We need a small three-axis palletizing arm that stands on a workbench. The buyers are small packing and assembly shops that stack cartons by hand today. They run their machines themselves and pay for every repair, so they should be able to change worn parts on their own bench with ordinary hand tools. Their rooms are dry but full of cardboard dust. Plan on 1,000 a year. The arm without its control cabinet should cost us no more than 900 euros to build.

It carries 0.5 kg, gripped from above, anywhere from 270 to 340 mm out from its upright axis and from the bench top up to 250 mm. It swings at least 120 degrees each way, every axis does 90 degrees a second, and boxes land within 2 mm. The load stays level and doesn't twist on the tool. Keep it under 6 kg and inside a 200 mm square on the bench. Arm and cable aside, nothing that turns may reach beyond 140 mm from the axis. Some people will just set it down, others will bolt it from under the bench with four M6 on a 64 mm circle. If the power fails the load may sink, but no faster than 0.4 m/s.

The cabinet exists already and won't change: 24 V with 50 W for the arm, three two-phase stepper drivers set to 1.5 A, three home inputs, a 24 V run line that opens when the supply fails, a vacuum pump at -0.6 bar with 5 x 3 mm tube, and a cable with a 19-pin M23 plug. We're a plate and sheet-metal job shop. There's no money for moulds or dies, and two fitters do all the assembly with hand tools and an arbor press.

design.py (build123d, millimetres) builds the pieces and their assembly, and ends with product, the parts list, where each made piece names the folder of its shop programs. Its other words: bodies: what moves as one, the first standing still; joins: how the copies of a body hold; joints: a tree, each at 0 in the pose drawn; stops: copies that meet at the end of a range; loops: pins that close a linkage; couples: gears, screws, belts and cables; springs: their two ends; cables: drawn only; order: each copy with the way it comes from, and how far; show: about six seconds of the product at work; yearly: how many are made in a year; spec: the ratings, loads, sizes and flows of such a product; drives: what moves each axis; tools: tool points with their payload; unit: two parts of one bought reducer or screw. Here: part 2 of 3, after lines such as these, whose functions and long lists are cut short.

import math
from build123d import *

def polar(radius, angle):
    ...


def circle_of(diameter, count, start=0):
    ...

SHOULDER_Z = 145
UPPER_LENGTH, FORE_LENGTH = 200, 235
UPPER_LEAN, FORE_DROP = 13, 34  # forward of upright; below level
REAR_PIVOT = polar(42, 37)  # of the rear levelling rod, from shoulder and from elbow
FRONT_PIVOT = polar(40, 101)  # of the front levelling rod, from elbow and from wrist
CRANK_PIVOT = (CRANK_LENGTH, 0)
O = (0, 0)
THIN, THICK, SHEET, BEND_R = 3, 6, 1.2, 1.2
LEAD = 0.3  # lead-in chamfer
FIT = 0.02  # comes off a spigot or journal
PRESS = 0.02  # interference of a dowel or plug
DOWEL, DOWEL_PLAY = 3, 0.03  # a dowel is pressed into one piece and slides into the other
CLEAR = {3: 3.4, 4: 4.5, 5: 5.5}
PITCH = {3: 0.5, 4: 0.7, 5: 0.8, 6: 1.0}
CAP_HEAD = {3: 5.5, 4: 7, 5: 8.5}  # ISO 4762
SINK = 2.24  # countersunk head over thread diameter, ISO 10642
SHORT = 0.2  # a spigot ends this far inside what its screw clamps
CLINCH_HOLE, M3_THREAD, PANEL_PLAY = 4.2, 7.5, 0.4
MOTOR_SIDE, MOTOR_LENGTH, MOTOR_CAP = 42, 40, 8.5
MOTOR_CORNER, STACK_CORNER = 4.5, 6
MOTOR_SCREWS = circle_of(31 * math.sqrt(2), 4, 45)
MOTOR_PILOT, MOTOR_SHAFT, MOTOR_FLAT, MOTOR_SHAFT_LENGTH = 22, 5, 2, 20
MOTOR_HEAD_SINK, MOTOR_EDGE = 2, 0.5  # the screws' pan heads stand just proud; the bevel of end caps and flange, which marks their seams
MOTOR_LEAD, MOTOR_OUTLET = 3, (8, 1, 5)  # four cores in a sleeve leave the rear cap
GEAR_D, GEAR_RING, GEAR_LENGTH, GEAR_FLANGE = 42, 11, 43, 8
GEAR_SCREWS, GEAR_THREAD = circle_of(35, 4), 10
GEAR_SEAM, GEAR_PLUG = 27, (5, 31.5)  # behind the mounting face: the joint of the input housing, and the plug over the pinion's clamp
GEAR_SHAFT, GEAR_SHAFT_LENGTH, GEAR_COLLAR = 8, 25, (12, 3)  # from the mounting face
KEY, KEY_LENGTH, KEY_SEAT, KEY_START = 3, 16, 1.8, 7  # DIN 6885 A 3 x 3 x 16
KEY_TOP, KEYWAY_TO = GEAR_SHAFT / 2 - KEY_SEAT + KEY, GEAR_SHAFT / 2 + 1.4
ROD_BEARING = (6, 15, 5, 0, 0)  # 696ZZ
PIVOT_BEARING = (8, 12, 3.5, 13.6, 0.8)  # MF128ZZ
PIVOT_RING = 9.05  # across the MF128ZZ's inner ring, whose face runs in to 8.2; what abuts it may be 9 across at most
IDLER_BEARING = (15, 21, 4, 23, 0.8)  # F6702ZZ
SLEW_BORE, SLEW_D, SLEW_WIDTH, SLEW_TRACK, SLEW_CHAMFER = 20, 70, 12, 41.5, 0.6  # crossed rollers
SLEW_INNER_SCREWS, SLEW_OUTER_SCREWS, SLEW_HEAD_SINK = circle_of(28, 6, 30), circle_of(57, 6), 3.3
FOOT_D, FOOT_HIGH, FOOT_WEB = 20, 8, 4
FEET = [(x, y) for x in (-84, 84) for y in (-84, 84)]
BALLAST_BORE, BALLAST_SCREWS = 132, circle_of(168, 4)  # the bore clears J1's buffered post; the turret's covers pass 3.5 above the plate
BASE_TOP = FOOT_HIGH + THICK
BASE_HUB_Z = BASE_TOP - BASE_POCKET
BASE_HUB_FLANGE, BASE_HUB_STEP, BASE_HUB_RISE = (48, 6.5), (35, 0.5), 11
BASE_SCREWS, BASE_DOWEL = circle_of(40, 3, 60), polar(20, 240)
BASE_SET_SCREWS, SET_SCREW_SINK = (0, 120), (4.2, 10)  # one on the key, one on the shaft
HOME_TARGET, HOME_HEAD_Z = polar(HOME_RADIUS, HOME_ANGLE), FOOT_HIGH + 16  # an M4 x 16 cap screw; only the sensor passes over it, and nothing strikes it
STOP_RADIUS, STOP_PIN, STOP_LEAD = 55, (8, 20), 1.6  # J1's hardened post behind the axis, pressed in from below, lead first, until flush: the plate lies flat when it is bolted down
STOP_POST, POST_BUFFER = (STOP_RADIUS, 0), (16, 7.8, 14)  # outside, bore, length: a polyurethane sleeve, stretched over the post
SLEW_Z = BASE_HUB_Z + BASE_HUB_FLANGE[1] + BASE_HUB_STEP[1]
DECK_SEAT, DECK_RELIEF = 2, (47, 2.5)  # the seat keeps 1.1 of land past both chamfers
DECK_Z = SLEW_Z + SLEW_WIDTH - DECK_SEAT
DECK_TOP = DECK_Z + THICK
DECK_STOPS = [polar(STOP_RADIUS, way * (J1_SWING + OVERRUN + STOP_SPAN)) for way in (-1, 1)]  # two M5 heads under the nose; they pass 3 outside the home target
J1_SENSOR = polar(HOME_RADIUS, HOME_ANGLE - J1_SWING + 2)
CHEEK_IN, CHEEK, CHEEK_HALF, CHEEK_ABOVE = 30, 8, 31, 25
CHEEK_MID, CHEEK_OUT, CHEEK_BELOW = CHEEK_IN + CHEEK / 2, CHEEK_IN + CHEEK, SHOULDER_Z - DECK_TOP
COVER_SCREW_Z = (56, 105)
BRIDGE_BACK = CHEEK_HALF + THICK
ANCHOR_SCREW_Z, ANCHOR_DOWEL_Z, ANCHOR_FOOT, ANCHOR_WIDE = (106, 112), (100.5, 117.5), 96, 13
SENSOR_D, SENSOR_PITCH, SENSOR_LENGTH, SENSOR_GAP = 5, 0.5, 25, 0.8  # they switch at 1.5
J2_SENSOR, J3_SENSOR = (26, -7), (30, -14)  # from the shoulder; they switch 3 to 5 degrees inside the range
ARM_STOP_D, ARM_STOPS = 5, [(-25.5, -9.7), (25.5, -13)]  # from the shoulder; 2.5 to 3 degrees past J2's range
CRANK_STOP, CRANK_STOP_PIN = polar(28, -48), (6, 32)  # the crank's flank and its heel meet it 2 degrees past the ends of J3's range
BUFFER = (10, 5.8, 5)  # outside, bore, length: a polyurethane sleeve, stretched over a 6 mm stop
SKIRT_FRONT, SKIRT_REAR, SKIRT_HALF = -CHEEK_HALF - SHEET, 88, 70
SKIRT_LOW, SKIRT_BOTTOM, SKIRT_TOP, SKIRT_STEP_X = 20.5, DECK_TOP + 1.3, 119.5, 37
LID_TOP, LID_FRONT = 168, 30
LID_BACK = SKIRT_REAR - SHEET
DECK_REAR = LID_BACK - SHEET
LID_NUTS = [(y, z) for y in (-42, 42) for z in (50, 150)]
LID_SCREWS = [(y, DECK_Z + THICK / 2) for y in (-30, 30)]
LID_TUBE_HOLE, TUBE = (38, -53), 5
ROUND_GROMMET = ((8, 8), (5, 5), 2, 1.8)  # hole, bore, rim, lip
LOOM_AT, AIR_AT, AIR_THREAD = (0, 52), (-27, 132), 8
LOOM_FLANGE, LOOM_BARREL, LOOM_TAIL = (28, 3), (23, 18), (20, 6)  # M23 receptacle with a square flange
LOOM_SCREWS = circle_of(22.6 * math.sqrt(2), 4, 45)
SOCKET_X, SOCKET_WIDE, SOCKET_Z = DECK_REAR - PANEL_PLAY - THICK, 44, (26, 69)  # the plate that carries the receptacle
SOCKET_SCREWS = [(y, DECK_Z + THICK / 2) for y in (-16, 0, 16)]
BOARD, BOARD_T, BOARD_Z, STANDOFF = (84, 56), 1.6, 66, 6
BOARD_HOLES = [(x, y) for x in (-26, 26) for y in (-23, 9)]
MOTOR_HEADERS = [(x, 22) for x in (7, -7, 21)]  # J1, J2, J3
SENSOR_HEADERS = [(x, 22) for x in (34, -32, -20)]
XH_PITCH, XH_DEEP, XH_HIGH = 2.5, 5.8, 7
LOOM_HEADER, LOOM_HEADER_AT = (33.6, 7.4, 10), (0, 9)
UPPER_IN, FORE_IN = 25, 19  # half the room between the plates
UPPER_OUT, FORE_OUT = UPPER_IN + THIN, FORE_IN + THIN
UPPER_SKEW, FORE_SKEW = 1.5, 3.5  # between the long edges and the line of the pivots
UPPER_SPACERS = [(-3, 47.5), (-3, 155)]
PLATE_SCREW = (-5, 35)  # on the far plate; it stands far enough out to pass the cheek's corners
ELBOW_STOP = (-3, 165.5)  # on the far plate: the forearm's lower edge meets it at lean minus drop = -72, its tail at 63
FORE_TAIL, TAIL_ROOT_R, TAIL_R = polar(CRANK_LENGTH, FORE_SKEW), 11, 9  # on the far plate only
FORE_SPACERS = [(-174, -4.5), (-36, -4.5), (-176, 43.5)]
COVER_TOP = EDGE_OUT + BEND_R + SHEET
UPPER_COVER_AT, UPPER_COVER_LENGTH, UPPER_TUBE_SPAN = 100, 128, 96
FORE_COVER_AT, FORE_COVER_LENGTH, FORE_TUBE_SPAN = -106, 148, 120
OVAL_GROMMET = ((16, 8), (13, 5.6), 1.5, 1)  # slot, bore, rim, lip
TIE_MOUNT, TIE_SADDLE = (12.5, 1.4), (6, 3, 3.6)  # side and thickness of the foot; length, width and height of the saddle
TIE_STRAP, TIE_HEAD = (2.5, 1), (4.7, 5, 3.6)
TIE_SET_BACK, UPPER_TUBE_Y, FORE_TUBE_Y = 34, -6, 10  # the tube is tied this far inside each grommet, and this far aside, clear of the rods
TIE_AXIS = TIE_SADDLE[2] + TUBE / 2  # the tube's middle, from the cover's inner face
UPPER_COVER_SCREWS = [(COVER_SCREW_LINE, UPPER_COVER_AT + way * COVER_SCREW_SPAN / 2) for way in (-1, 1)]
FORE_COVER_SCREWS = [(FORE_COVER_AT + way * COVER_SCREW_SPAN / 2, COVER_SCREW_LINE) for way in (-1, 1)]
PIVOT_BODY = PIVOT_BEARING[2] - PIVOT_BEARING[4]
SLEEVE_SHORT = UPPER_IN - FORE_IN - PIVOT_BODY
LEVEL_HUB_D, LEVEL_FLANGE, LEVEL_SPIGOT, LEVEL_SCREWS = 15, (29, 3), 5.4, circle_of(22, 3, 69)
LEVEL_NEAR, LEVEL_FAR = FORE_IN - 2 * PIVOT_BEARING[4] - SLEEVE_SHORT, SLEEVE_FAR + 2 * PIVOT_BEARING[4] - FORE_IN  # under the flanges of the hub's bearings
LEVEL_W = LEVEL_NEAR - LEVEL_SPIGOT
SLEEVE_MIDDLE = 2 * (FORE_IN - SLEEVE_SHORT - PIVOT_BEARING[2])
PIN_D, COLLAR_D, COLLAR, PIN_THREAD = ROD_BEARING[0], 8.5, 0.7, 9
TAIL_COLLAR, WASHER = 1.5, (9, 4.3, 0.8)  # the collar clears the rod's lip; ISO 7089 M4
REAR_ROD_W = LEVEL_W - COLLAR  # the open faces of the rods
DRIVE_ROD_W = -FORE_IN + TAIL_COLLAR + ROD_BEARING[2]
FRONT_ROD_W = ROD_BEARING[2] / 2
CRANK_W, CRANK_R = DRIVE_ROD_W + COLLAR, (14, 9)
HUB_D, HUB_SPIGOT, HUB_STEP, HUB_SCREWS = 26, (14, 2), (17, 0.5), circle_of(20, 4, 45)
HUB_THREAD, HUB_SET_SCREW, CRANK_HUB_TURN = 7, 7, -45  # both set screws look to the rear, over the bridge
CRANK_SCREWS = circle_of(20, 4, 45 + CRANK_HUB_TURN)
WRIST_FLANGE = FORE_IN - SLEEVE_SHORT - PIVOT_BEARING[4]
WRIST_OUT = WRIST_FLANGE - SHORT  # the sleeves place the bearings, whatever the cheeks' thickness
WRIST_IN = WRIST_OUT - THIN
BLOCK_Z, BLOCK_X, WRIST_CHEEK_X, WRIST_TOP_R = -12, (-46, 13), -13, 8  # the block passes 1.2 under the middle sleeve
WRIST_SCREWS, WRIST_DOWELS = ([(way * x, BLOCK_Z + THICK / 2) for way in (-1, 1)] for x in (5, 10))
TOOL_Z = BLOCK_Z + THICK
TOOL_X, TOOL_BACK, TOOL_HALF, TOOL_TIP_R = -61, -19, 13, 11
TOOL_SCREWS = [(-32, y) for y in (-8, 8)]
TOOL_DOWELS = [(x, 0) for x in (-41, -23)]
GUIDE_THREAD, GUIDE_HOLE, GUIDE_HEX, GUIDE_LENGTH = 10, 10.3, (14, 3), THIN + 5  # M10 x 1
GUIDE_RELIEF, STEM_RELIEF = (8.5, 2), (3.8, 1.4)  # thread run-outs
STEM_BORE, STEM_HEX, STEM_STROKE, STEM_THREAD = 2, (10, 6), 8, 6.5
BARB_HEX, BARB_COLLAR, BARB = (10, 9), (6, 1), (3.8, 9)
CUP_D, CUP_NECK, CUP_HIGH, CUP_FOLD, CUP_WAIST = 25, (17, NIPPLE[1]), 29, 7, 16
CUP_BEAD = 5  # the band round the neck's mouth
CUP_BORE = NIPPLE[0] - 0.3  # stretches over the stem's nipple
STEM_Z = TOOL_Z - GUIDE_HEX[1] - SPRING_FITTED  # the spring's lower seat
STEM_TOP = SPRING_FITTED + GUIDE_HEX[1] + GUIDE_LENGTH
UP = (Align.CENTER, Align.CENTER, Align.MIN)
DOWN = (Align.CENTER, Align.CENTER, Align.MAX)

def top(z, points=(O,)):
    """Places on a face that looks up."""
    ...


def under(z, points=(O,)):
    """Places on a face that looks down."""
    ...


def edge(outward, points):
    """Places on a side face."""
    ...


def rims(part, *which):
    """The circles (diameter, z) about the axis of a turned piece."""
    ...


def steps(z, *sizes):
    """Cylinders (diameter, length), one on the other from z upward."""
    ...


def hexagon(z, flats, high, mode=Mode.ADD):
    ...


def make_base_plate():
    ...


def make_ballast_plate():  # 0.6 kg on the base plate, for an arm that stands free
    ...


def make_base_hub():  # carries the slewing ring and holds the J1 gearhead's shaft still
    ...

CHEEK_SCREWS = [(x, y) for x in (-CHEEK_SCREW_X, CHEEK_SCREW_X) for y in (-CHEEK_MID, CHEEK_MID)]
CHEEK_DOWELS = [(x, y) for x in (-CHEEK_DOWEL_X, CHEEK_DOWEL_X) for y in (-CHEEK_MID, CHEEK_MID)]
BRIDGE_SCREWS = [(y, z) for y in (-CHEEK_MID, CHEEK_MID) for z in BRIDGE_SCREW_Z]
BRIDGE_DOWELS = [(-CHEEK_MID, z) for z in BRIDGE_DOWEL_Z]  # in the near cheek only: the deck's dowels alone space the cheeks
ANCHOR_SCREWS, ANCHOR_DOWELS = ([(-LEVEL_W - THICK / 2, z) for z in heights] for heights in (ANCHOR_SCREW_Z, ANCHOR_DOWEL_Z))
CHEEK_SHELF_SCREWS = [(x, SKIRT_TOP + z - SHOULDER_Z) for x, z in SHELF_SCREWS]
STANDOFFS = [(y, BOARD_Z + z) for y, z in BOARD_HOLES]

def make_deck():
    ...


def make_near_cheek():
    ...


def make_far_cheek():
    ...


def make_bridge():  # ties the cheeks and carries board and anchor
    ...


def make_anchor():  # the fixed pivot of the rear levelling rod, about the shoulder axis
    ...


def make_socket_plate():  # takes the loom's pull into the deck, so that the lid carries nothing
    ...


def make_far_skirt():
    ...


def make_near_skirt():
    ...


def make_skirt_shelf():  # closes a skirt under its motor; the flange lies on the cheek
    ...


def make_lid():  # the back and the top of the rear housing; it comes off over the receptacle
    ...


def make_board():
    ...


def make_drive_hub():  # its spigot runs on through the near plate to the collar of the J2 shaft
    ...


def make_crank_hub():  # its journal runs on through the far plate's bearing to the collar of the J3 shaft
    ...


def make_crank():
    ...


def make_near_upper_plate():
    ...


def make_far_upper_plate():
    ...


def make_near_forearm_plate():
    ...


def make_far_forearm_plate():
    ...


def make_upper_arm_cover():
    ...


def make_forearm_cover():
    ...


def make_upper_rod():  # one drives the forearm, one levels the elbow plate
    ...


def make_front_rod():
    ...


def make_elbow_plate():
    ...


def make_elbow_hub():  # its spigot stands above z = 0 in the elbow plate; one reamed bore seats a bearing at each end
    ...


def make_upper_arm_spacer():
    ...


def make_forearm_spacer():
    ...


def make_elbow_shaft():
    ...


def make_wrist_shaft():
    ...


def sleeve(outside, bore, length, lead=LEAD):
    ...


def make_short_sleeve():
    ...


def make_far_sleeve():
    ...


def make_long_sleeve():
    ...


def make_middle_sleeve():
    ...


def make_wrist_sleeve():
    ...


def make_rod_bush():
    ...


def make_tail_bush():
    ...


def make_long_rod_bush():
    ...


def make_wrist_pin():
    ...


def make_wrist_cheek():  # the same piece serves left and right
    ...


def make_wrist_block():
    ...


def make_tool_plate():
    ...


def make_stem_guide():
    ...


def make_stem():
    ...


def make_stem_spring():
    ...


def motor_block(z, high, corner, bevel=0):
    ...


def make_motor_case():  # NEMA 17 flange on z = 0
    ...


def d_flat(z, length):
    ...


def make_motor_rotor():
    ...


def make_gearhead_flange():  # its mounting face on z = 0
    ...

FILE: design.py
def make_gearhead_housing():
    with BuildPart() as housing:
        add(motor_block(-GEAR_LENGTH, GEAR_FLANGE, MOTOR_CORNER, MOTOR_EDGE))
        steps(GEAR_FLANGE - GEAR_LENGTH, (GEAR_D - 0.2, GEAR_LENGTH - GEAR_FLANGE - GEAR_RING))
        with BuildSketch(Plane.XZ):
            Polygon((GEAR_D / 2, -GEAR_SEAM - 0.5), (GEAR_D / 2, 0.5 - GEAR_SEAM), (GEAR_D / 2 - 0.5, -GEAR_SEAM), align=None)
        revolve(axis=Axis.Z, mode=Mode.SUBTRACT)
        with edge((0, 1, 0), [(0, GEAR_D / 2, -GEAR_PLUG[1])]):
            Hole(GEAR_PLUG[0] / 2, 1)
        Hole(MOTOR_PILOT / 2 + 0.02)
        with top(-GEAR_RING):
            Hole(16.5, 18.2)
        with under(-GEAR_LENGTH, MOTOR_SCREWS):
            Hole(3 / 2, GEAR_FLANGE + 1)
    return housing.part


def key_outline():
    """A form A key along the gearhead's shaft, lying toward +X."""
    with BuildSketch(Plane.YZ.offset(GEAR_SHAFT / 2 - KEY_SEAT)) as outline:
        with Locations((0, KEY_START + KEY_LENGTH / 2)):
            SlotOverall(KEY_LENGTH, KEY, rotation=90)
    return outline.sketch


def make_gearhead_output():
    with BuildPart() as output:
        steps(-GEAR_RING - 18.1, (32, 18), (GEAR_COLLAR[0], GEAR_RING + GEAR_COLLAR[1] + 0.1), (GEAR_SHAFT - FIT / 2, GEAR_SHAFT_LENGTH - GEAR_COLLAR[1]))
        chamfer(rims(output, (GEAR_SHAFT - FIT / 2, GEAR_SHAFT_LENGTH)), 0.5)
        with under(-GEAR_RING - 18.1):
            Hole(4.7, 13)
        extrude(key_outline(), KEY, mode=Mode.SUBTRACT)
    return output.part


def make_gearhead_input():
    with BuildPart() as bore:
        steps(-GEAR_LENGTH, (MOTOR_SHAFT, MOTOR_SHAFT_LENGTH + 0.5))
        d_flat(-GEAR_LENGTH, MOTOR_SHAFT_LENGTH + 0.5)
    with BuildPart() as sun:
        steps(5 - GEAR_LENGTH, (14, 8), (9, 13))
        add(bore.part, mode=Mode.SUBTRACT)
    return sun.part


def make_key():
    with BuildPart() as key:
        extrude(key_outline(), KEY)
    return key.part


# ================================================================ bought: bearings
def balls(size, shoulder, play, mode):
    with top(size[2] / 2 - size[4]):
        Torus(shoulder / 2, 0.6 + play, mode=mode)


def outer_ring(size, shoulder):
    """A flange lies below z = 0."""
    _, outside, width, flange, lip = size
    with BuildPart() as ring:
        steps(-lip, *([(flange, lip)] if flange else []), (outside, width - lip))
        chamfer(rims(ring, (outside, width - lip), *([] if flange else [(outside, 0)])), 0.15 if flange else LEAD)
        Hole(shoulder / 2 + 0.1)
        balls(size, shoulder, 0.04, Mode.SUBTRACT)
        for face in (top(width - lip), under(-lip)):
            with face:
                Hole(outside / 2 - 0.08 * size[0] - (0 if flange else 0.7), 0.2)
    return ring.part


def inner_ring(size, shoulder):
    with BuildPart() as ring:
        steps(-size[4], (shoulder, size[2]))
        balls(size, shoulder, 0, Mode.ADD)
        Hole(size[0] / 2)
    return ring.part


def slew_track(gap):
    middle, vee, z = SLEW_TRACK / 2, 3.4, SLEW_WIDTH / 2
    return [(middle + gap, 0), (middle + gap, z - vee), (middle + gap + vee, z), (middle + gap, z + vee), (middle + gap, SLEW_WIDTH)]


def make_slewing_outer_ring():
    with BuildPart() as ring:
        with BuildSketch(Plane.XZ):
            Polygon((SLEW_D / 2, 0), (SLEW_D / 2, SLEW_WIDTH), *reversed(slew_track(0.1)), align=None)
        revolve(axis=Axis.Z)
        chamfer(rims(ring, (SLEW_D, 0), (SLEW_D, SLEW_WIDTH)), SLEW_CHAMFER)
        with under(0, SLEW_OUTER_SCREWS):
            CounterBoreHole(CLEAR[3] / 2, 3.25, SLEW_HEAD_SINK)
    return ring.part


def make_slewing_inner_ring():
    with BuildPart() as ring:
        with BuildSketch(Plane.XZ):
            Polygon((SLEW_BORE / 2, SLEW_WIDTH), (SLEW_BORE / 2, 0), *slew_track(0), align=None)
        revolve(axis=Axis.Z)
        chamfer(rims(ring, (SLEW_BORE, 0), (SLEW_BORE, SLEW_WIDTH)), SLEW_CHAMFER)
        with top(SLEW_WIDTH, SLEW_INNER_SCREWS):
            Hole(3 / 2)
    return ring.part


# ================================================================ bought: fasteners
def socket(z, flats, depth):
    with BuildSketch(Plane.XY.offset(z)) as sketch:
        RegularPolygon(flats / 2, 6, major_radius=False)
    extrude(sketch.sketch, -depth, mode=Mode.SUBTRACT)


def screw(d, length, head):
    """Revolves a head's outline, given from the shank outward and up to the axis."""
    with BuildSketch(Plane.XZ) as outline:
        Polygon((0, -length), (0.38 * d, -length), (d / 2, 0.12 * d - length), *head, (0, head[-1][1]), align=None)
    revolve(outline.sketch, Axis.Z)


def cap_screw(d, length):
    r = CAP_HEAD[d] / 2
    with BuildPart() as part:
        screw(d, length, [(d / 2, 0), (r, 0), (r, 0.9 * d), (0.9 * r, d)])
        socket(d, {3: 2.5, 4: 3, 5: 4}[d], 0.55 * d)
    return part.part


def button_screw(d, length):
    r, high = 0.95 * d, 0.55 * d
    with BuildPart() as part:
        with BuildSketch(Plane.XZ):
            with BuildLine():
                Polyline((0.41 * r, high), (0, high), (0, -length), (0.38 * d, -length), (d / 2, 0.12 * d - length), (d / 2, 0), (r, 0), (r, 0.15 * high))
                RadiusArc((r, 0.15 * high), (0.41 * r, high), -1.2 * r)
            make_face()
        revolve(axis=Axis.Z)
        socket(high, {3: 2, 4: 2.5, 5: 3}[d], 0.6 * high)
    return part.part


def flat_screw(d, length):
    with BuildPart() as part:
        screw(d, length, [(d / 2, -(SINK - 1) * d / 2), (SINK * d / 2, 0)])
        socket(0, {3: 2, 4: 2.5}[d], 0.44 * d)
    return part.part


def pan_screw(d, length):
    r, high = {3: (2.8, 2.4), 4: (4, 3.1)}[d]
    with BuildPart() as part:
        screw(d, length, [(d / 2, 0), (r, 0), (r, 0.45 * high), (0.85 * r, 0.8 * high), (0.57 * r, high)])
        with top(high):
            for turn in (0, 90):
                Box(d, 0.22 * d, 0.55 * high, rotation=(0, 0, turn), align=DOWN, mode=Mode.SUBTRACT)
    return part.part


def set_screw(d, length):
    with BuildPart() as part:
        screw(d, length, [(d / 2, 0)])
        socket(0, d / 2, 0.58 * d)
    return part.part


def nut(d, flats, high, insert=0):
    with BuildPart() as part:
        hexagon(0, flats, high)
        with BuildSketch(Plane.XZ):
            Polygon(O, (flats / 2, 0), (0.58 * flats, 0.055 * flats), (0.58 * flats, high - 0.055 * flats), (flats / 2, high), (0, high), align=None)
        revolve(axis=Axis.Z, mode=Mode.INTERSECT)
        if insert:
            with top(high):
                Cone(0.47 * flats, 0.4 * flats, insert, align=UP)
        Hole(d / 2)
    return part.part


def dowel(d, length):
    with BuildPart() as pin:
        steps(0, (d, length))
        chamfer(pin.edges().filter_by(GeomType.CIRCLE), d / 10)
    return pin.part


def make_stop_post():  # ISO 8734: a lead of 15 degrees, and a rounded end that is struck
    d, length = STOP_PIN
    with BuildPart() as pin:
        with top(STOP_LEAD):
            Cylinder(d / 2, length - STOP_LEAD, align=UP)
        fillet(pin.edges().sort_by(Axis.Z)[-1], 0.08 * d)
        Cone(d / 2 - STOP_LEAD * math.tan(math.radians(15)), d / 2, STOP_LEAD, align=UP)
    return pin.part


def make_clinch_nut():
    with BuildPart() as part:
        steps(-0.9, (CLINCH_HOLE, 0.9), (6.3, 1.5))
        Hole(3 / 2)
    return part.part


def make_standoff():
    with BuildPart() as part:
        hexagon(0, 5.5, STANDOFF)
        steps(-6, (3, 6))
        with top(STANDOFF):
            Hole(3 / 2, 5)
    return part.part


def make_foot():
    with BuildPart() as foot:
        Cone(FOOT_D / 2 - 1, FOOT_D / 2, FOOT_HIGH, align=UP)
        fillet(rims(foot, (FOOT_D - 2, 0)), 1)
        with under(0):
            CounterBoreHole(CLEAR[4] / 2, 4.5, FOOT_HIGH - FOOT_WEB)
    return foot.part


# ================================================================ bought: air
def barb(z, way=1):
    """A nozzle for 5 x 3 silicone tube."""
    d, length = BARB
    with BuildSketch(Plane.XZ) as outline:
        Polygon(*[(r, z + way * up) for r, up in ((0, 0), (d / 2 - 0.4, 0), (d / 2 - 0.4, 2), (d / 2 + 0.2, 2), (d / 2 - 0.4, 6), (d / 2 + 0.2, 6), (d / 2 - 0.5, length), (0, length))], align=None)
    revolve(outline.sketch, Axis.Z)


def make_hose_barb():
    with BuildPart() as fitting:
        add(nut(STEM_BORE, *BARB_HEX))
        steps(BARB_HEX[1], BARB_COLLAR)
        barb(BARB_HEX[1])
        with under(0):
            CounterBoreHole(STEM_BORE / 2, 5 / 2, STEM_THREAD + 1)
    return fitting.part


def grommet(hole, bore, rim, lip):
    """Round or oval, in a sheet whose outer face lies on z = 0."""
    def section(z, length, wide, high, mode=Mode.ADD):
        with BuildSketch(Plane.XY.offset(z)) as sketch:
            SlotOverall(length, wide) if length > wide else Circle(wide / 2)
        extrude(sketch.sketch, high, mode=mode)

    with BuildPart() as part:
        for z in (0, -SHEET - lip):
            section(z, hole[0] + 2 * rim, hole[1] + 2 * rim, lip)
        section(-SHEET, *hole, SHEET)
        section(-SHEET - lip, *bore, SHEET + 2 * lip, Mode.SUBTRACT)
        layers = part.edges().group_by(Axis.Z)
        fillet(layers[0] + layers[-1], 0.6 * lip)
    return part.part


def make_tie_mount():  # its adhesive face on z = 0; the tube lies along X on the saddle, and the tie passes under it
    (side, foot), (strap, thick) = TIE_MOUNT, TIE_STRAP
    with BuildPart() as mount:
        with BuildSketch():
            RectangleRounded(side, side, 1)
        extrude(amount=foot)
        Box(*TIE_SADDLE, align=UP)
        with top(foot):
            Box(strap + 0.5, side, thick + 0.2, align=UP, mode=Mode.SUBTRACT)
    return mount.part


def make_tube_tie():  # drawn round the tube and the mount's saddle, its tail cut flush
    (strap, thick), under_saddle = TIE_STRAP, TIE_MOUNT[1] + TIE_STRAP[1] + 0.2
    with BuildPart() as tie:
        with BuildSketch(Plane.YZ):
            for grow, mode in ((thick, Mode.ADD), (0, Mode.SUBTRACT)):
                with Locations((0, (under_saddle + TIE_AXIS + TUBE / 2) / 2)):
                    RectangleRounded(TUBE + 2 * grow, TIE_AXIS + TUBE / 2 - under_saddle + 2 * grow, (TUBE - TIE_SADDLE[1]) / 2 + grow, mode=mode)
        extrude(amount=strap / 2, both=True)
        with top(TIE_AXIS + TUBE / 2):
            Box(*TIE_HEAD, align=UP)
    return tie.part


def make_air_bulkhead():
    with BuildPart() as fitting:
        hexagon(0, 12, 3)
        steps(-8, (AIR_THREAD, 8))
        barb(3)
        barb(-8, -1)
        Hole(STEM_BORE / 2)
    return fitting.part


def make_suction_cup():  # its neck's top on z = 0
    (neck, deep), rim, waist = CUP_NECK, CUP_D / 2, CUP_WAIST / 2
    crests = [-deep - 5, -deep - 5 - CUP_FOLD]
    outside = [(waist, 0), (neck / 2, -0.5), (neck / 2, -CUP_BEAD), (waist, -CUP_BEAD - 0.5), (waist, -deep - 1)]
    for z in crests:
        outside += [(rim + 0.6, z), (waist, z - CUP_FOLD / 2)]
    outside.append((rim, 1.5 - CUP_HIGH))
    inside = [(waist - 2.4, -deep), *[(r - 2.4, z) for r, z in outside[4:-1]]]
    with BuildPart() as cup:
        with BuildSketch(Plane.XZ) as wall:
            Polygon((CUP_BORE / 2, -deep), (CUP_BORE / 2, 0), *outside, (rim, -CUP_HIGH), (rim - 1.4, -CUP_HIGH), *reversed(inside), align=None)
            fillet(wall.vertices().filter_by(lambda v: v.X > rim + 0.1), 1.5)
            fillet(wall.vertices().filter_by(lambda v: abs(v.X - waist) < 1e-6), 0.6)
        revolve(axis=Axis.Z)
    return cup.part


# ================================================================ bought: electrics
def make_home_sensor():  # its face on z = 0
    with BuildPart() as sensor:
        steps(0, (SENSOR_D, SENSOR_LENGTH - 3), (SENSOR_D - 0.8, 3))
    return sensor.part


def header(length, deep, high):
    """A shrouded header with its polarising slot."""
    with BuildPart() as part:
        Box(length, deep, high, align=UP)
        with top(2):
            Box(length - 1.6, deep - 1.6, high, align=UP, mode=Mode.SUBTRACT)
        with top(2, [(0, -deep / 2)]):
            Box(2, 2, high, align=UP, mode=Mode.SUBTRACT)
    return part.part


def plug(length, deep, high):
    with BuildPart() as part:
        with top(2):
            Box(length - 1.6, deep - 1.6 + PRESS, high, align=UP)
        with top(2, [(0, 0.8 - deep / 2)]):
            Box(1.8, 1.4, high, align=UP)
        with top(high):
            Box(length, deep, 2.5, align=UP)
    return part.part


MOTOR_HEADER = (3 * XH_PITCH + 4.9, XH_DEEP, XH_HIGH)  # JST XH
SENSOR_HEADER = (2 * XH_PITCH + 4.9, XH_DEEP, XH_HIGH)


def make_loom_socket():  # M23 receptacle, the back of its flange on z = 0
    with BuildPart() as part:
        with BuildSketch():
            RectangleRounded(LOOM_FLANGE[0], LOOM_FLANGE[0], 2)
            with Locations(*LOOM_SCREWS):
                Circle(3.2 / 2, mode=Mode.SUBTRACT)
        extrude(amount=LOOM_FLANGE[1])
        steps(-LOOM_TAIL[1], LOOM_TAIL)
        steps(LOOM_FLANGE[1], LOOM_BARREL)
        with top(LOOM_FLANGE[1] + LOOM_BARREL[1]):
            Hole(9, 10)
    return part.part


def make_loom_plug():  # M23 plug, its mouth on z = 0; its gland grips the conduit, in which the cores lie slack
    with BuildPart() as part:
        steps(0, (27, 18), (23, 26), (25, 14))
        chamfer(rims(part, (27, 0), (27, 18), (25, 58)), 1)
        with under(0):
            Hole(23 / 2, 11)
        steps(2, (17.8, 9))
    return part.part


# ================================================================ frames
def upright(x, z, turn=0):
    """X and Y in the arm's plane, Z toward the J2 drive."""
    return Location((x, 0, z), (90, 0, 0)) * Rot(0, 0, turn)


def on(frame, point, w, flip=False):
    return frame * Pos(*point, w) * Rot(180 * flip, 0, 0)


def both(frame, points, w):
    """Places on the two outer faces of a link, each looking outward."""
    return [on(frame, p, way * w, way < 0) for way in (1, -1) for p in points]


def spot(frame, point=O, w=0):
    return list(on(frame, point, w).position)


def heading(frame, x, y, z):
    return list((frame * Pos(x, y, z)).position - frame.position)


ELBOW_X, ELBOW_Z = polar(UPPER_LENGTH, 90 + UPPER_LEAN)[0], SHOULDER_Z + polar(UPPER_LENGTH, 90 + UPPER_LEAN)[1]
WRIST_X, WRIST_Z = ELBOW_X - polar(FORE_LENGTH, FORE_DROP)[0], ELBOW_Z - polar(FORE_LENGTH, FORE_DROP)[1]
WORLD = Location()
SHOULDER, ELBOW, WRIST = upright(0, SHOULDER_Z), upright(ELBOW_X, ELBOW_Z), upright(WRIST_X, WRIST_Z)
UPPER = SHOULDER * Rot(0, 0, UPPER_LEAN - UPPER_SKEW)
CRANK = SHOULDER * Rot(0, 0, FORE_DROP)
FORE = ELBOW * Rot(0, 0, FORE_DROP - FORE_SKEW)
TOOL = Pos(WRIST_X, 0, WRIST_Z)
STEM = TOOL * Pos(TOOL_X, 0, STEM_Z)
BACK = Plane.YZ.location  # X across the turret, Y up, Z to the rear
BOARD_FACE = on(BACK, (0, BOARD_Z), BRIDGE_BACK + STANDOFF + BOARD_T)
REAR_ROD = on(SHOULDER, REAR_PIVOT, REAR_ROD_W) * Rot(0, 0, 90 + UPPER_LEAN)
DRIVE_ROD = on(CRANK, CRANK_PIVOT, DRIVE_ROD_W) * Rot(0, 0, 90 + UPPER_LEAN - FORE_DROP)
FRONT_ROD = on(ELBOW, FRONT_PIVOT, FRONT_ROD_W) * Rot(0, 0, 180 + FORE_DROP)
UPPER_COVER = UPPER * Plane((COVER_TOP, UPPER_COVER_AT, 0), x_dir=(0, 1, 0), z_dir=(1, 0, 0)).location
FORE_COVER = FORE * Plane((FORE_COVER_AT, COVER_TOP, 0), x_dir=(1, 0, 0), z_dir=(0, 1, 0)).location
HUBS = [on(UPPER, O, UPPER_IN), on(CRANK, O, CRANK_W) * Rot(0, 0, CRANK_HUB_TURN)]
SET_SCREWS = [hub * Location((KEY_TOP + 6, 0, -HUB_SET_SCREW), (0, 90, 0)) for hub in HUBS]
BASE_HUB_SET_SCREWS = [Rot(0, 0, angle) * Location((tip + 8, 0, BASE_HUB_Z + BASE_HUB_FLANGE[1] / 2), (0, 90, 0))
                       for angle, tip in zip(BASE_SET_SCREWS, (KEY_TOP, (GEAR_SHAFT - FIT / 2) / 2))]
SHELVES = [Rot(0, 0, turn) * Pos(0, CHEEK_OUT, SKIRT_TOP) for turn in (180, 0)]
GROMMETS = [cover * Pos(way * span / 2, 0) for cover, span in ((UPPER_COVER, UPPER_TUBE_SPAN), (FORE_COVER, FORE_TUBE_SPAN)) for way in (-1, 1)]
TIES = [cover * Location((way * (span / 2 - TIE_SET_BACK), y, -SHEET), (180, 0, 0))
        for cover, span, y in ((UPPER_COVER, UPPER_TUBE_SPAN, UPPER_TUBE_Y), (FORE_COVER, FORE_TUBE_SPAN, FORE_TUBE_Y)) for way in (-1, 1)]
GEARHEADS = [on(WORLD, O, DECK_TOP, True) * Rot(0, 0, 45), on(SHOULDER, O, CHEEK_OUT, True) * Rot(0, 0, 135), on(SHOULDER, O, -CHEEK_OUT) * Rot(0, 0, 45)]
OUTPUTS = [on(WORLD, O, DECK_TOP, True), on(HUBS[0], O, CHEEK_OUT - UPPER_IN, True), on(HUBS[1], O, -CHEEK_OUT - CRANK_W)]
MOTORS = [place * Pos(0, 0, -GEAR_LENGTH) for place in GEARHEADS]
MOTOR_OUTLETS = [place * Location((0, -MOTOR_SIDE / 2 - MOTOR_OUTLET[1], MOTOR_CAP / 2 - MOTOR_LENGTH), (90, 0, 0)) for place in MOTORS]
SENSORS = [on(WORLD, J1_SENSOR, HOME_HEAD_Z + 4 + SENSOR_GAP), on(SHOULDER, J2_SENSOR, UPPER_OUT + SENSOR_GAP), on(SHOULDER, J3_SENSOR, CRANK_W + THICK + SENSOR_GAP)]
SENSOR_NUTS = [on(WORLD, J1_SENSOR, DECK_TOP), on(SHOULDER, J2_SENSOR, CHEEK_OUT), on(SHOULDER, J3_SENSOR, LEVEL_W, True)]
ROD_EYES = [on(frame, (x, 0), -ROD_BEARING[2]) for frame, length in ((REAR_ROD, UPPER_LENGTH), (DRIVE_ROD, UPPER_LENGTH), (FRONT_ROD, FORE_LENGTH)) for x in (0, length)]
ROD_WASHERS = [on(eye, O, ROD_BEARING[2]) if k == 3 else on(eye, O, 0, True) for k, eye in enumerate(ROD_EYES[:5])]
PIVOTS = [on(ELBOW, O, FORE_IN), on(ELBOW, O, -FORE_IN, True), on(ELBOW, O, LEVEL_NEAR, True), on(ELBOW, O, LEVEL_FAR),
          on(WRIST, O, WRIST_FLANGE, True), on(WRIST, O, -WRIST_FLANGE)]
LOOM_SOCKET = on(BACK, LOOM_AT, SOCKET_X + THICK)
LOOM_PLUG = on(LOOM_SOCKET, O, LOOM_FLANGE[1] + LOOM_BARREL[1] - 11)
CABINET_PLUG = Plane((-50, 392, 13.5), z_dir=(0.85, -0.53, 0)).location

if __name__ == "__main__":
    cap_3x5, cap_3x12, cap_4x14, cap_4x16 = cap_screw(3, 5), cap_screw(3, 12), cap_screw(4, 14), cap_screw(4, 16)
    flat_4x16, button_3x8, button_5x10 = flat_screw(4, 16), button_screw(3, 8), button_screw(5, 10)
    dowel_3x8, dowel_3x10 = dowel(DOWEL, 8), dowel(DOWEL, 10)
    upper_rod, wrist_cheek, loom_plug = make_upper_rod(), make_wrist_cheek(), make_loom_plug()

    def copies(places, piece):
        return [place * piece for place in places]

    def spread(frame, points, w, flip=False):
        return [on(frame, p, w, flip) for p in points]

    assembly = Compound(children=[
        Pos(0, 0, FOOT_HIGH) * make_base_plate(),  # Base plate-1
        *copies(spread(WORLD, FEET, 0), make_foot()),  # Foot
        *copies(spread(WORLD, FEET, FOOT_HIGH - FOOT_WEB, True), pan_screw(4, 10)),  # Foot screw
        Pos(0, 0, BASE_HUB_Z) * make_base_hub(),  # Base hub-1
        *copies(spread(WORLD, SLEW_INNER_SCREWS, BASE_HUB_Z + SLEW_HEAD_SINK, True), cap_3x12),  # Base hub screw
        *copies(BASE_HUB_SET_SCREWS, set_screw(4, 8)),  # Base set screw
        *copies(spread(WORLD, BASE_SCREWS, FOOT_HIGH, True), flat_screw(4, 10)),  # Base plate screw
        on(WORLD, BASE_DOWEL, FOOT_HIGH + SHORT) * dowel_3x8,  # Base dowel-1
        Pos(0, 0, BASE_TOP) * make_ballast_plate(),  # Ballast plate-1
        *copies(spread(WORLD, BALLAST_SCREWS, BASE_TOP + THIN), flat_screw(4, 8)),  # Ballast screw
        on(WORLD, STOP_POST, FOOT_HIGH + STOP_PIN[1], True) * make_stop_post(),  # Stop post-1
        on(WORLD, STOP_POST, BASE_TOP) * sleeve(*POST_BUFFER),  # Post buffer-1
        on(WORLD, HOME_TARGET, HOME_HEAD_Z) * cap_4x16,  # Home target-1
        on(WORLD, HOME_TARGET, BASE_TOP) * nut(4, 7, 3.2),  # Home target nut-1
        Pos(0, 0, SLEW_Z) * make_slewing_inner_ring(),  # Slewing inner ring-1
        Pos(0, 0, SLEW_Z) * make_slewing_outer_ring(),  # Slewing outer ring-1
        *copies(spread(WORLD, SLEW_OUTER_SCREWS, SLEW_Z + SLEW_HEAD_SINK, True), cap_screw(3, 14)),  # Slewing ring screw
        Pos(0, 0, DECK_Z) * make_deck(),  # Deck-1
        *copies(spread(WORLD, DECK_STOPS, DECK_Z, True), cap_screw(5, 6)),  # Deck stop
        *copies(spread(WORLD, CHEEK_DOWELS, DECK_Z + 1), dowel_3x10),  # Cheek dowel
        on(SHOULDER, O, CHEEK_IN) * make_near_cheek(),  # Near cheek-1
        on(SHOULDER, O, -CHEEK_OUT) * make_far_cheek(),  # Far cheek-1
        *copies(spread(WORLD, CHEEK_SCREWS, DECK_Z, True), flat_4x16),  # Cheek screw
        *copies(spread(SHOULDER, ARM_STOPS, -CHEEK_OUT + 1), dowel(ARM_STOP_D, 12)),  # Arm stop
        on(SHOULDER, CRANK_STOP, -CHEEK_OUT + 1) * dowel(*CRANK_STOP_PIN),  # Crank stop-1
        *copies([on(SHOULDER, CRANK_STOP, CRANK_W + (THICK - BUFFER[2]) / 2), on(UPPER, ELBOW_STOP, COLLAR - UPPER_IN)], sleeve(*BUFFER)),  # Stop buffer
        on(BACK, O, CHEEK_HALF) * make_bridge(),  # Bridge-1
        *copies(spread(BACK, BRIDGE_SCREWS, BRIDGE_BACK), cap_4x14),  # Bridge screw
        *copies(spread(BACK, BRIDGE_DOWELS, BRIDGE_BACK - 1, True), dowel_3x10),  # Bridge dowel
        on(SHOULDER, O, LEVEL_W) * make_anchor(),  # Anchor-1
        *copies(spread(BACK, ANCHOR_SCREWS, BRIDGE_BACK + ANCHOR_WIDE), cap_screw(3, 20)),  # Anchor screw
        *copies(spread(BACK, ANCHOR_DOWELS, BRIDGE_BACK + ANCHOR_WIDE, True), dowel(DOWEL, 18)),  # Anchor dowel

        *copies(GEARHEADS, make_gearhead_flange()),  # Gearhead flange
        *copies(GEARHEADS, make_gearhead_housing()),  # Gearhead housing
        *copies(GEARHEADS, make_gearhead_input()),  # Gearhead input
        *copies(OUTPUTS, make_gearhead_output()),  # Gearhead output
        *copies(OUTPUTS, make_key()),  # Key
        *copies(MOTORS, make_motor_case()),  # Motor case
        *copies(MOTORS, make_motor_rotor()),  # Motor rotor
        *copies([on(m, p, MOTOR_HEAD_SINK - MOTOR_LENGTH, True) for m in MOTORS for p in MOTOR_SCREWS], pan_screw(3, 45)),  # Motor screw
        *copies(spread(WORLD, GEAR_SCREWS, DECK_Z + DECK_RELIEF[1], True), flat_screw(4, 12)),  # Base gearhead screw

        *copies([on(SHOULDER, p, way * CHEEK_IN, way > 0) for way in (1, -1) for p in GEAR_SCREWS], flat_4x16),  # Shoulder gearhead screw

        HUBS[0] * make_drive_hub(),  # Drive hub-1
        HUBS[1] * make_crank_hub(),  # Crank hub-1
        *copies(SET_SCREWS, set_screw(4, 6)),  # Set screw
        *copies(spread(UPPER, HUB_SCREWS, UPPER_OUT), button_3x8),  # Arm hub screw
        on(CRANK, O, CRANK_W) * make_crank(),  # Crank-1
        *copies(spread(CRANK, CRANK_SCREWS, CRANK_W + THICK), button_screw(3, 12)),  # Crank screw
        on(SHOULDER, O, -UPPER_IN, True) * outer_ring(IDLER_BEARING, 17.2),  # Idler outer ring-1
        on(SHOULDER, O, -UPPER_IN, True) * inner_ring(IDLER_BEARING, 17.2),  # Idler inner ring-1

        on(UPPER, O, UPPER_IN) * make_near_upper_plate(),  # Near upper plate-1
        on(UPPER, O, -UPPER_OUT) * make_far_upper_plate(),  # Far upper plate-1
        on(UPPER, PLATE_SCREW, -UPPER_OUT, True) * cap_3x5,  # Far plate screw-1
        on(UPPER, ELBOW_STOP, -UPPER_OUT, True) * button_screw(4, 8),  # Elbow stop screw-1
        *copies(spread(UPPER, UPPER_SPACERS, 0), make_upper_arm_spacer()),  # Upper arm spacer
        UPPER_COVER * make_upper_arm_cover(),  # Upper arm cover-1
        on(FORE, O, FORE_IN) * make_near_forearm_plate(),  # Near forearm plate-1
        on(FORE, O, -FORE_OUT) * make_far_forearm_plate(),  # Far forearm plate-1
        *copies(spread(FORE, FORE_SPACERS, 0), make_forearm_spacer()),  # Forearm spacer
        FORE_COVER * make_forearm_cover(),  # Forearm cover-1
        *copies(both(UPPER, UPPER_SPACERS, UPPER_OUT) + both(FORE, FORE_SPACERS, FORE_OUT), flat_screw(3, 8)),  # Spacer screw
        *copies(both(UPPER, UPPER_COVER_SCREWS, UPPER_OUT + SHEET) + both(FORE, FORE_COVER_SCREWS, FORE_OUT + SHEET), cap_3x5),  # Arm cover screw
        *copies(GROMMETS, grommet(*OVAL_GROMMET)),  # Cover grommet
        *copies(TIES, make_tie_mount()),  # Tie mount
        *copies(TIES, make_tube_tie()),  # Tube tie
        ELBOW * make_elbow_shaft(),  # Elbow shaft-1
        WRIST * make_wrist_shaft(),  # Wrist shaft-1
        *copies(both(ELBOW, [O], UPPER_OUT) + both(WRIST, [O], FORE_OUT), button_5x10),  # Shaft screw
        *copies(PIVOTS, outer_ring(PIVOT_BEARING, PIVOT_RING)),  # Pivot outer ring
        *copies(PIVOTS, inner_ring(PIVOT_BEARING, PIVOT_RING)),  # Pivot inner ring
        *copies([*both(ELBOW, [O], UPPER_IN - SLEEVE_SHORT), on(ELBOW, O, FORE_IN - PIVOT_BEARING[4], True), *both(WRIST, [O], FORE_IN - SLEEVE_SHORT)], make_short_sleeve()),  # Short sleeve
        on(ELBOW, O, PIVOT_BEARING[4] - FORE_IN) * make_far_sleeve(),  # Far sleeve-1
        on(ELBOW, O, LEVEL_FAR + PIVOT_BODY) * make_long_sleeve(),  # Long sleeve-1
        on(WRIST, O, -SLEEVE_MIDDLE / 2) * make_middle_sleeve(),  # Middle sleeve-1
        on(ELBOW, O, LEVEL_W) * make_elbow_plate(),  # Elbow plate-1
        on(ELBOW, O, LEVEL_W) * make_elbow_hub(),  # Elbow hub-1
        *copies(spread(ELBOW, LEVEL_SCREWS, LEVEL_W - LEVEL_FLANGE[1], True), button_3x8),  # Elbow hub screw

        *copies([REAR_ROD, DRIVE_ROD], upper_rod),  # Upper rod
        FRONT_ROD * make_front_rod(),  # Front rod-1
        *copies(ROD_EYES, outer_ring(ROD_BEARING, 8.9)),  # Rod outer ring
        *copies(ROD_EYES, inner_ring(ROD_BEARING, 8.9)),  # Rod inner ring
        *copies([on(SHOULDER, REAR_PIVOT, LEVEL_W), on(ELBOW, REAR_PIVOT, LEVEL_W), on(CRANK, CRANK_PIVOT, CRANK_W), on(UPPER, ELBOW_STOP, -UPPER_IN, True)], make_rod_bush()),  # Rod bush
        on(FORE, FORE_TAIL, -FORE_IN, True) * make_tail_bush(),  # Tail bush-1
        on(ELBOW, FRONT_PIVOT, LEVEL_W) * make_long_rod_bush(),  # Long rod bush-1
        *copies([on(frame, REAR_PIVOT, LEVEL_W + THICK) for frame in (SHOULDER, ELBOW)], button_screw(4, 18)),  # Rear rod screw
        on(CRANK, CRANK_PIVOT, CRANK_W + THICK) * flat_screw(4, 18),  # Crank pin screw-1
        on(FORE, FORE_TAIL, -FORE_OUT, True) * button_screw(4, 16),  # Tail screw-1
        on(ELBOW, FRONT_PIVOT, LEVEL_W + THICK) * button_screw(4, 25),  # Front rod screw-1
        *copies(ROD_WASHERS, sleeve(*WASHER, 0)),  # Rod washer
        *copies([on(place, O, WASHER[2]) for place in ROD_WASHERS], nut(4, 7, 3.2, 1.8)),  # Rod nut

        *copies([on(WRIST, O, WRIST_IN), on(WRIST, O, -WRIST_OUT)], wrist_cheek),  # Wrist cheek
        on(TOOL, O, BLOCK_Z) * make_wrist_block(),  # Wrist block-1
        *copies(both(WRIST, WRIST_SCREWS, WRIST_OUT), button_3x8),  # Wrist screw
        *copies(both(WRIST, WRIST_DOWELS, WRIST_OUT - SHORT - 8), dowel_3x8),  # Wrist dowel
        on(WRIST, FRONT_PIVOT, 0, True) * make_wrist_pin(),  # Wrist pin-1
        on(WRIST, FRONT_PIVOT, -FRONT_ROD_W, True) * make_wrist_sleeve(),  # Wrist sleeve-1
        *copies(both(WRIST, [FRONT_PIVOT], WRIST_OUT), button_screw(4, 8)),  # Wrist pin screw
        on(TOOL, O, TOOL_Z) * make_tool_plate(),  # Tool plate-1
        *copies(spread(TOOL, TOOL_SCREWS, TOOL_Z + THIN), pan_screw(4, 8)),  # Tool screw
        *copies(spread(TOOL, TOOL_DOWELS, TOOL_Z + THIN - SHORT, True), dowel_3x8),  # Tool dowel
        on(TOOL, (TOOL_X, 0), TOOL_Z) * make_stem_guide(),  # Stem guide-1
        on(TOOL, (TOOL_X, 0), TOOL_Z + THIN) * nut(GUIDE_THREAD, 16, 5),  # Guide nut-1
        STEM * make_stem(),  # Stem-1
        STEM * make_stem_spring(),  # Stem spring-1
        on(STEM, O, STEM_TOP) * make_hose_barb(),  # Hose barb-1
        on(STEM, O, -STEM_HEX[1]) * make_suction_cup(),  # Suction cup-1

        *copies(SENSORS, make_home_sensor()),  # Home sensor
        *copies(SENSOR_NUTS, nut(SENSOR_D, 8, 2.5)),  # Sensor nut
        *copies(spread(BACK, STANDOFFS, BRIDGE_BACK), make_standoff()),  # Standoff
        on(BOARD_FACE, O, -BOARD_T) * make_board(),  # Junction board-1
        *copies(spread(BOARD_FACE, BOARD_HOLES, 0), pan_screw(3, 6)),  # Board screw
        *copies(spread(BOARD_FACE, MOTOR_HEADERS, 0), header(*MOTOR_HEADER)),  # Motor header
        *copies(spread(BOARD_FACE, MOTOR_HEADERS, 0), plug(*MOTOR_HEADER)),  # Motor lead plug
        *copies(spread(BOARD_FACE, SENSOR_HEADERS, 0), header(*SENSOR_HEADER)),  # Sensor header
        *copies(spread(BOARD_FACE, SENSOR_HEADERS, 0), plug(*SENSOR_HEADER)),  # Sensor plug
        on(BOARD_FACE, LOOM_HEADER_AT, 0) * header(*LOOM_HEADER),  # Loom header-1
        on(BOARD_FACE, LOOM_HEADER_AT, 0) * plug(*LOOM_HEADER),  # Pigtail plug-1

        Location() * make_lid(),  # Lid-1
        *copies(spread(BACK, LID_NUTS, DECK_REAR, True), make_clinch_nut()),  # Clinch nut
        *copies(spread(BACK, LID_SCREWS, LID_BACK), cap_3x5),  # Lid screw
        on(WORLD, LID_TUBE_HOLE, LID_TOP) * grommet(*ROUND_GROMMET),  # Lid grommet-1
        *copies(SHELVES, make_skirt_shelf()),  # Skirt shelf
        *copies(both(SHOULDER, CHEEK_SHELF_SCREWS, CHEEK_OUT + SHEET), cap_3x5),  # Shelf screw
        Location() * make_near_skirt(),  # Near skirt-1
        Location() * make_far_skirt(),  # Far skirt-1
        *copies([*spread(BACK, [(y, z) for y in (-CHEEK_MID, CHEEK_MID) for z in COVER_SCREW_Z], SKIRT_FRONT, True), *spread(BACK, LID_NUTS, SKIRT_REAR)], cap_3x5),  # Skirt screw
        on(BACK, LOOM_AT, SOCKET_X) * make_socket_plate(),  # Socket plate-1
        *copies(spread(BACK, SOCKET_SCREWS, SOCKET_X + THICK), flat_screw(3, 12)),  # Socket plate screw
        LOOM_SOCKET * make_loom_socket(),  # Loom socket-1
        *copies(spread(LOOM_SOCKET, LOOM_SCREWS, LOOM_FLANGE[1]), pan_screw(3, 8)),  # Loom socket screw
        *copies([LOOM_PLUG, CABINET_PLUG], loom_plug),  # Loom plug
        on(BACK, AIR_AT, LID_BACK) * make_air_bulkhead(),  # Air bulkhead-1
        on(BACK, AIR_AT, DECK_REAR, True) * nut(AIR_THREAD, 13, 4),  # Air bulkhead nut-1
    ])


# ================================================================ product
def n(name, *numbers):
    return [f"{name}-{k}" for k in numbers]


def made(name, material, finish, **more):
    return {name: {"folder": name.lower().replace(" ", "_"), "material": material, "finish": finish, **more}}


def thread(d, start, end, male=False, pitch=None):
    return {"male": male, "d": d, "pitch": pitch or PITCH[d], "from": list(start), "to": list(end)}


def put(names, way=None, travel=40):
    return {"put": [names] if isinstance(names, str) else names, **({"from": list(way), "travel": travel} if way else {})}


def group(name, *members):
    return {"group": name, "steps": list(members)}


def hinge(name, carrier, body, at, axis=(0, -1, 0), **more):
    return {"name": name, "type": "hinge", "on": carrier, "moves": body, "at": at, "axis": list(axis), **more}


ALUMINIUM, STAINLESS, BRASS = "aluminium 6061-T6", "stainless steel 303", "brass C360"
BLACK, WHITE, BRIGHT, DARK = "#1d1d24 paint", "white paint", "stainless steel", "blackened steel"
DRIVE = "NEMA 17 geared stepper motor 42 x 40, 1.8 deg, 1.5 A, 0.45 N m, four leads, with planetary gearbox 10:1, 15 arcmin, 5 N m, keyed shaft 8"
SLEW = "bolted crossed roller bearing 20 x 70 x 12, sealed on both sides, static 8.35 kN"
NEAR, FAR, ABOVE, BELOW, FRONT, REAR = (0, -1, 0), (0, 1, 0), (0, 0, 1), (0, 0, -1), (-1, 0, 0), (1, 0, 0)
AXES = ("J1", "J2", "J3")

pieces = {}
for name in ("Base plate", "Deck", "Near cheek", "Far cheek", "Bridge", "Anchor", "Crank", "Near upper plate", "Far upper plate", "Near forearm plate",
             "Far forearm plate", "Elbow plate", "Upper rod", "Front rod", "Wrist cheek", "Wrist block", "Tool plate", "Socket plate", "Elbow hub"):
    pieces |= made(name, ALUMINIUM, "black anodised")
for name in ("Upper arm spacer", "Forearm spacer", "Elbow shaft", "Wrist shaft", "Short sleeve", "Long sleeve", "Middle sleeve", "Wrist sleeve",
             "Rod bush", "Tail bush", "Long rod bush", "Wrist pin", "Far sleeve"):
    pieces |= made(name, STAINLESS, BRIGHT)
for name in ("Near skirt", "Far skirt", "Lid"):
    pieces |= made(name, "steel DC01", WHITE)
for name in ("Upper arm cover", "Forearm cover"):
    pieces |= made(name, "aluminium 5052-H32", WHITE)
pieces |= made("Ballast plate", "steel DC01", BLACK)
pieces |= made("Base hub", "steel C45", DARK) | made("Drive hub", "aluminium 7075-T6", "aluminium") | made("Junction board", "FR4", "green plastic")
pieces |= made("Crank hub", "aluminium 7075-T6", "aluminium") | made("Skirt shelf", "aluminium 5052-H32", BLACK)
pieces |= made("Stem guide", BRASS, "nickel") | made("Stem", BRASS, "nickel") | made("Stem spring", "stainless steel 304", BRIGHT)
for name, size, finish in (
        ("Foot screw", "ISO7045 M4x10", BRIGHT), ("Base hub screw", "ISO4762 M3x12", DARK), ("Home target", "ISO4762 M4x16", DARK), ("Home target nut", "ISO4032 M4", BRIGHT),
        ("Slewing ring screw", "ISO4762 M3x14", DARK), ("Deck stop", "ISO4762 M5x6", DARK), ("Cheek dowel", "ISO2338 3x10", BRIGHT), ("Cheek screw", "ISO10642 M4x16", DARK),
        ("Arm stop", "ISO2338 5x12", DARK), ("Bridge screw", "ISO4762 M4x14", DARK), ("Anchor screw", "ISO4762 M3x20", DARK), ("Base set screw", "ISO4026 M4x8", DARK),
        ("Base plate screw", "ISO10642 M4x10", DARK), ("Ballast screw", "ISO10642 M4x8", DARK), ("Base dowel", "ISO2338 3x8", BRIGHT), ("Bridge dowel", "ISO2338 3x10", BRIGHT), ("Anchor dowel", "ISO2338 3x18", BRIGHT),
        ("Wrist dowel", "ISO2338 3x8", BRIGHT), ("Tool dowel", "ISO2338 3x8", DARK), ("Far plate screw", "ISO4762 M3x5", DARK), ("Elbow stop screw", "ISO7380 M4x8", DARK),
        ("Shelf screw", "ISO4762 M3x5", BRIGHT), ("Socket plate screw", "ISO10642 M3x12", DARK), ("Loom socket screw", "ISO7045 M3x8", BRIGHT),
        ("Base gearhead screw", "ISO10642 M4x12", DARK), ("Shoulder gearhead screw", "ISO10642 M4x16", DARK), ("Set screw", "ISO4026 M4x6", DARK),
        ("Arm hub screw", "ISO7380 M3x8", DARK), ("Crank screw", "ISO7380 M3x12", BRIGHT), ("Spacer screw", "ISO10642 M3x8", BRIGHT), ("Arm cover screw", "ISO4762 M3x5", BRIGHT),
        ("Shaft screw", "ISO7380 M5x10", BRIGHT), ("Rear rod screw", "ISO7380 M4x18", BRIGHT), ("Crank pin screw", "ISO10642 M4x18", DARK), ("Tail screw", "ISO7380 M4x16", BRIGHT),
        ("Front rod screw", "ISO7380 M4x25", BRIGHT), ("Rod nut", "ISO10511 M4", BRIGHT), ("Rod washer", "ISO7089 M4", BRIGHT),
        ("Elbow hub screw", "ISO7380 M3x8", DARK), ("Wrist screw", "ISO7380 M3x8", DARK), ("Wrist pin screw", "ISO7380 M4x8", DARK),
        ("Tool screw", "ISO7045 M4x8", BRIGHT), ("Guide nut", "ISO4035 M10x1", BRIGHT), ("Sensor nut", "ISO4035 M5x0.5", BRIGHT), ("Board screw", "ISO7045 M3x6", BRIGHT),
        ("Clinch nut", "CLINCH M3", BRIGHT), ("Lid screw", "ISO4762 M3x5", BRIGHT), ("Skirt screw", "ISO4762 M3x5", BRIGHT), ("Air bulkhead nut", "ISO4035 M8", BRIGHT),
        ("Rod outer ring", "BEARING 696", BRIGHT), ("Rod inner ring", "BEARING 696", BRIGHT)):
    pieces[name] = {"bought": size, "finish": finish}
for name, sold_as, material, finish, grams, threads in (
        ("Foot", "rubber foot 20 x 8 with steel washer, screw hole M4", "rubber", "black rubber", 3, []),
        ("Slewing outer ring", SLEW, "bearing steel", DARK, 205, []),
        ("Slewing inner ring", SLEW, "bearing steel", "ground steel", 85, [thread(3, (*p, SLEW_WIDTH), (*p, 0)) for p in SLEW_INNER_SCREWS]),
        ("Gearhead flange", DRIVE, "aluminium", "aluminium", 50, [thread(4, (*p, 0), (*p, -GEAR_THREAD)) for p in circle_of(35, 4, 45)]),
        ("Gearhead housing", DRIVE, "steel", BLACK, 140, []),
        ("Gearhead input", DRIVE, "steel", "ground steel", 12, []),
        ("Gearhead output", DRIVE, "steel", "ground steel", 95, []),
        ("Key", DRIVE, "steel", "steel", 1.1, []),
        ("Motor case", DRIVE, "laminated steel", BLACK, 215, []),
        ("Motor rotor", DRIVE, "steel", "ground steel", 65, []),
        ("Motor screw", DRIVE, "steel", BRIGHT, 2.9, []),
        ("Crank stop", "hardened dowel pin 6 m6 x 32, steel, ISO 8734", "bearing steel", "ground steel", 7, []),
        ("Stop post", "hardened dowel pin 8 m6 x 20, steel, ISO 8734", "bearing steel", "ground steel", 7.9, []),
        ("Post buffer", "polyurethane buffer sleeve 16 x 7.8 x 14, 90 Shore A", "TPU", "black rubber", 2.6, []),
        ("Stop buffer", "polyurethane buffer sleeve 10 x 5.8 x 5, 80 Shore A", "TPU", "black rubber", 0.3, []),
        ("Cover grommet", "oval silicone grommet for a 16 x 8 slot, 1.2 mm panel", "silicone", "#f1f0f2 rubber", 0.4, []),
        ("Tie mount", "self-adhesive cable tie mount 12.5 x 12.5, nylon", "PA6", "white plastic", 0.3, []),
        ("Tube tie", "miniature nylon tie, 2.5 wide, drawn oval round tube and saddle", "PA6", "white plastic", 0.3, []),
        ("Lid grommet", "silicone grommet for an 8 mm hole, 8 x 5, 1.2 mm panel", "silicone", "#f1f0f2 rubber", 0.5, []),
        ("Idler outer ring", "flanged ball bearing F6702ZZ 15 x 21 x 4", "bearing steel", BRIGHT, 2.5, []),
        ("Idler inner ring", "flanged ball bearing F6702ZZ 15 x 21 x 4", "bearing steel", BRIGHT, 1.5, []),
        ("Pivot outer ring", "flanged ball bearing MF128ZZ 8 x 12 x 3.5", "bearing steel", BRIGHT, 0.8, []),
        ("Pivot inner ring", "flanged ball bearing MF128ZZ 8 x 12 x 3.5", "bearing steel", BRIGHT, 0.4, []),
        ("Hose barb", "hose barb for 5 x 3 tube, M5 female", "brass", "nickel", 5, [thread(5, (0, 0, 0), (0, 0, STEM_THREAD + 1))]),
        ("Suction cup", "bellows suction cup 25 mm, 2.5 folds, silicone, push-on 8 mm", "silicone", "#f1f0f2 rubber", 4, []),
        ("Home sensor", "inductive proximity sensor M5 x 0.5, NPN, 24 V 10 mA, factor 1: 1.5 mm on any metal", "stainless steel", BRIGHT, 4,
         [thread(SENSOR_D, (0, 0, 0), (0, 0, SENSOR_LENGTH - 3), True, SENSOR_PITCH)]),
        ("Standoff", "brass board pillar M3, male-female, 6 high", "brass", "brass", 1.4,
         [thread(3, (0, 0, 0), (0, 0, -6), True), thread(3, (0, 0, STANDOFF), (0, 0, STANDOFF - 5))]),
        ("Motor header", "JST B4B-XH-A header, 3 A", "PA6", "white plastic", 0.5, []),
        ("Motor lead plug", "JST XHP-4 plug, 3 A", "PA6", "white plastic", 0.4, []),
        ("Sensor header", "JST B3B-XH-A header, 3 A", "PA6", "white plastic", 0.4, []),
        ("Sensor plug", "JST XHP-3 plug, 3 A", "PA6", "white plastic", 0.3, []),
        ("Loom header", "Micro-Fit 3.0 header, 2 x 10 pins, 5 A", "PA6", "black plastic", 3, []),
        ("Pigtail plug", "Micro-Fit 3.0 plug, 2 x 10 pins, 5 A", "PA6", "black plastic", 3, []),
        ("Loom socket", "M23 panel connector, square flange 28, 19 pins, 8 A", "zinc", "nickel", 40,
         [thread(LOOM_BARREL[0], (0, 0, LOOM_FLANGE[1] + LOOM_BARREL[1]), (0, 0, LOOM_FLANGE[1] + LOOM_BARREL[1] - 12), True, 1)]),
        ("Loom plug", "M23 cable plug, 19 pins, 8 A, with conduit gland", "zinc", "black plastic", 75, [thread(23, (0, 0, 0), (0, 0, 11), pitch=1)]),
        ("Air bulkhead", "barbed bulkhead union M8 for 5 x 3 tube", "brass", "nickel", 8, [thread(AIR_THREAD, (0, 0, 0), (0, 0, -8), True, 1.25)])):
    pieces[name] = {"bought": sold_as, "material": material, "finish": finish, "grams": grams, **({"threads": threads} if threads else {})}
pieces["Tube tie"]["flexible"] = True
pieces["Stem guide"]["threads"] = [thread(GUIDE_THREAD, (0, 0, GUIDE_LENGTH), (0, 0, 2), True, 1)]
pieces["Stem"]["threads"] = [thread(5, (0, 0, STEM_TOP + STEM_THREAD), (0, 0, STEM_TOP + STEM_RELIEF[1]), True)]

bodies = {
    "base": ["Base plate-1"],
    "turret": ["Deck-1", "Slewing outer ring-1", *n("Slewing ring screw", *range(1, 7)), *n("Deck stop", 1, 2), *n("Cheek dowel", 1, 2, 3, 4), "Near cheek-1", "Far cheek-1",
               *n("Cheek screw", 1, 2, 3, 4), *n("Arm stop", 1, 2), "Crank stop-1", "Stop buffer-1", "Bridge-1", *n("Bridge screw", 1, 2, 3, 4), *n("Bridge dowel", 1, 2),
               "Anchor-1", *n("Anchor screw", 1, 2), *n("Anchor dowel", 1, 2), *n("Skirt shelf", 1, 2), *n("Shelf screw", 1, 2, 3, 4),
               *[copy for name in ("Gearhead flange", "Gearhead housing", "Motor case", "Home sensor", "Sensor nut",
                                   "Motor header", "Motor lead plug", "Sensor header", "Sensor plug") for copy in n(name, 1, 2, 3)],
               *n("Motor screw", *range(1, 13)), *n("Base gearhead screw", 1, 2, 3, 4), *n("Shoulder gearhead screw", *range(1, 9)),
               "Rod bush-1", "Rod inner ring-1", "Rear rod screw-1", "Rod washer-1", "Rod nut-1", *n("Standoff", 1, 2, 3, 4), "Junction board-1", *n("Board screw", 1, 2, 3, 4),
               "Loom header-1", "Pigtail plug-1", "Lid-1", *n("Clinch nut", 1, 2, 3, 4), *n("Lid screw", 1, 2), "Near skirt-1", "Far skirt-1", *n("Skirt screw", *range(1, 9)),
               "Socket plate-1", *n("Socket plate screw", 1, 2, 3), "Loom socket-1", *n("Loom socket screw", 1, 2, 3, 4), "Loom plug-1",
               "Lid grommet-1", "Air bulkhead-1", "Air bulkhead nut-1"],
    "upper arm": ["Near upper plate-1", "Far upper plate-1", "Drive hub-1", "Set screw-1", "Gearhead output-2", "Key-2", *n("Arm hub screw", 1, 2, 3, 4), "Idler outer ring-1",
                  *n("Upper arm spacer", 1, 2), *n("Spacer screw", 1, 2, 3, 4), "Upper arm cover-1", *n("Arm cover screw", 1, 2, 3, 4), "Elbow shaft-1", *n("Shaft screw", 1, 2),
                  *n("Pivot inner ring", 1, 2, 3, 4), *n("Short sleeve", 1, 2, 3), "Long sleeve-1", "Far sleeve-1", *n("Cover grommet", 1, 2), *n("Tie mount", 1, 2), *n("Tube tie", 1, 2),
                  "Far plate screw-1", "Rod bush-4", "Elbow stop screw-1", "Stop buffer-2"],
    "crank": ["Crank-1", "Crank hub-1", "Set screw-2", "Gearhead output-3", "Key-3", *n("Crank screw", 1, 2, 3, 4), "Idler inner ring-1",
              "Rod bush-3", "Rod inner ring-3", "Crank pin screw-1", "Rod washer-3", "Rod nut-3"],
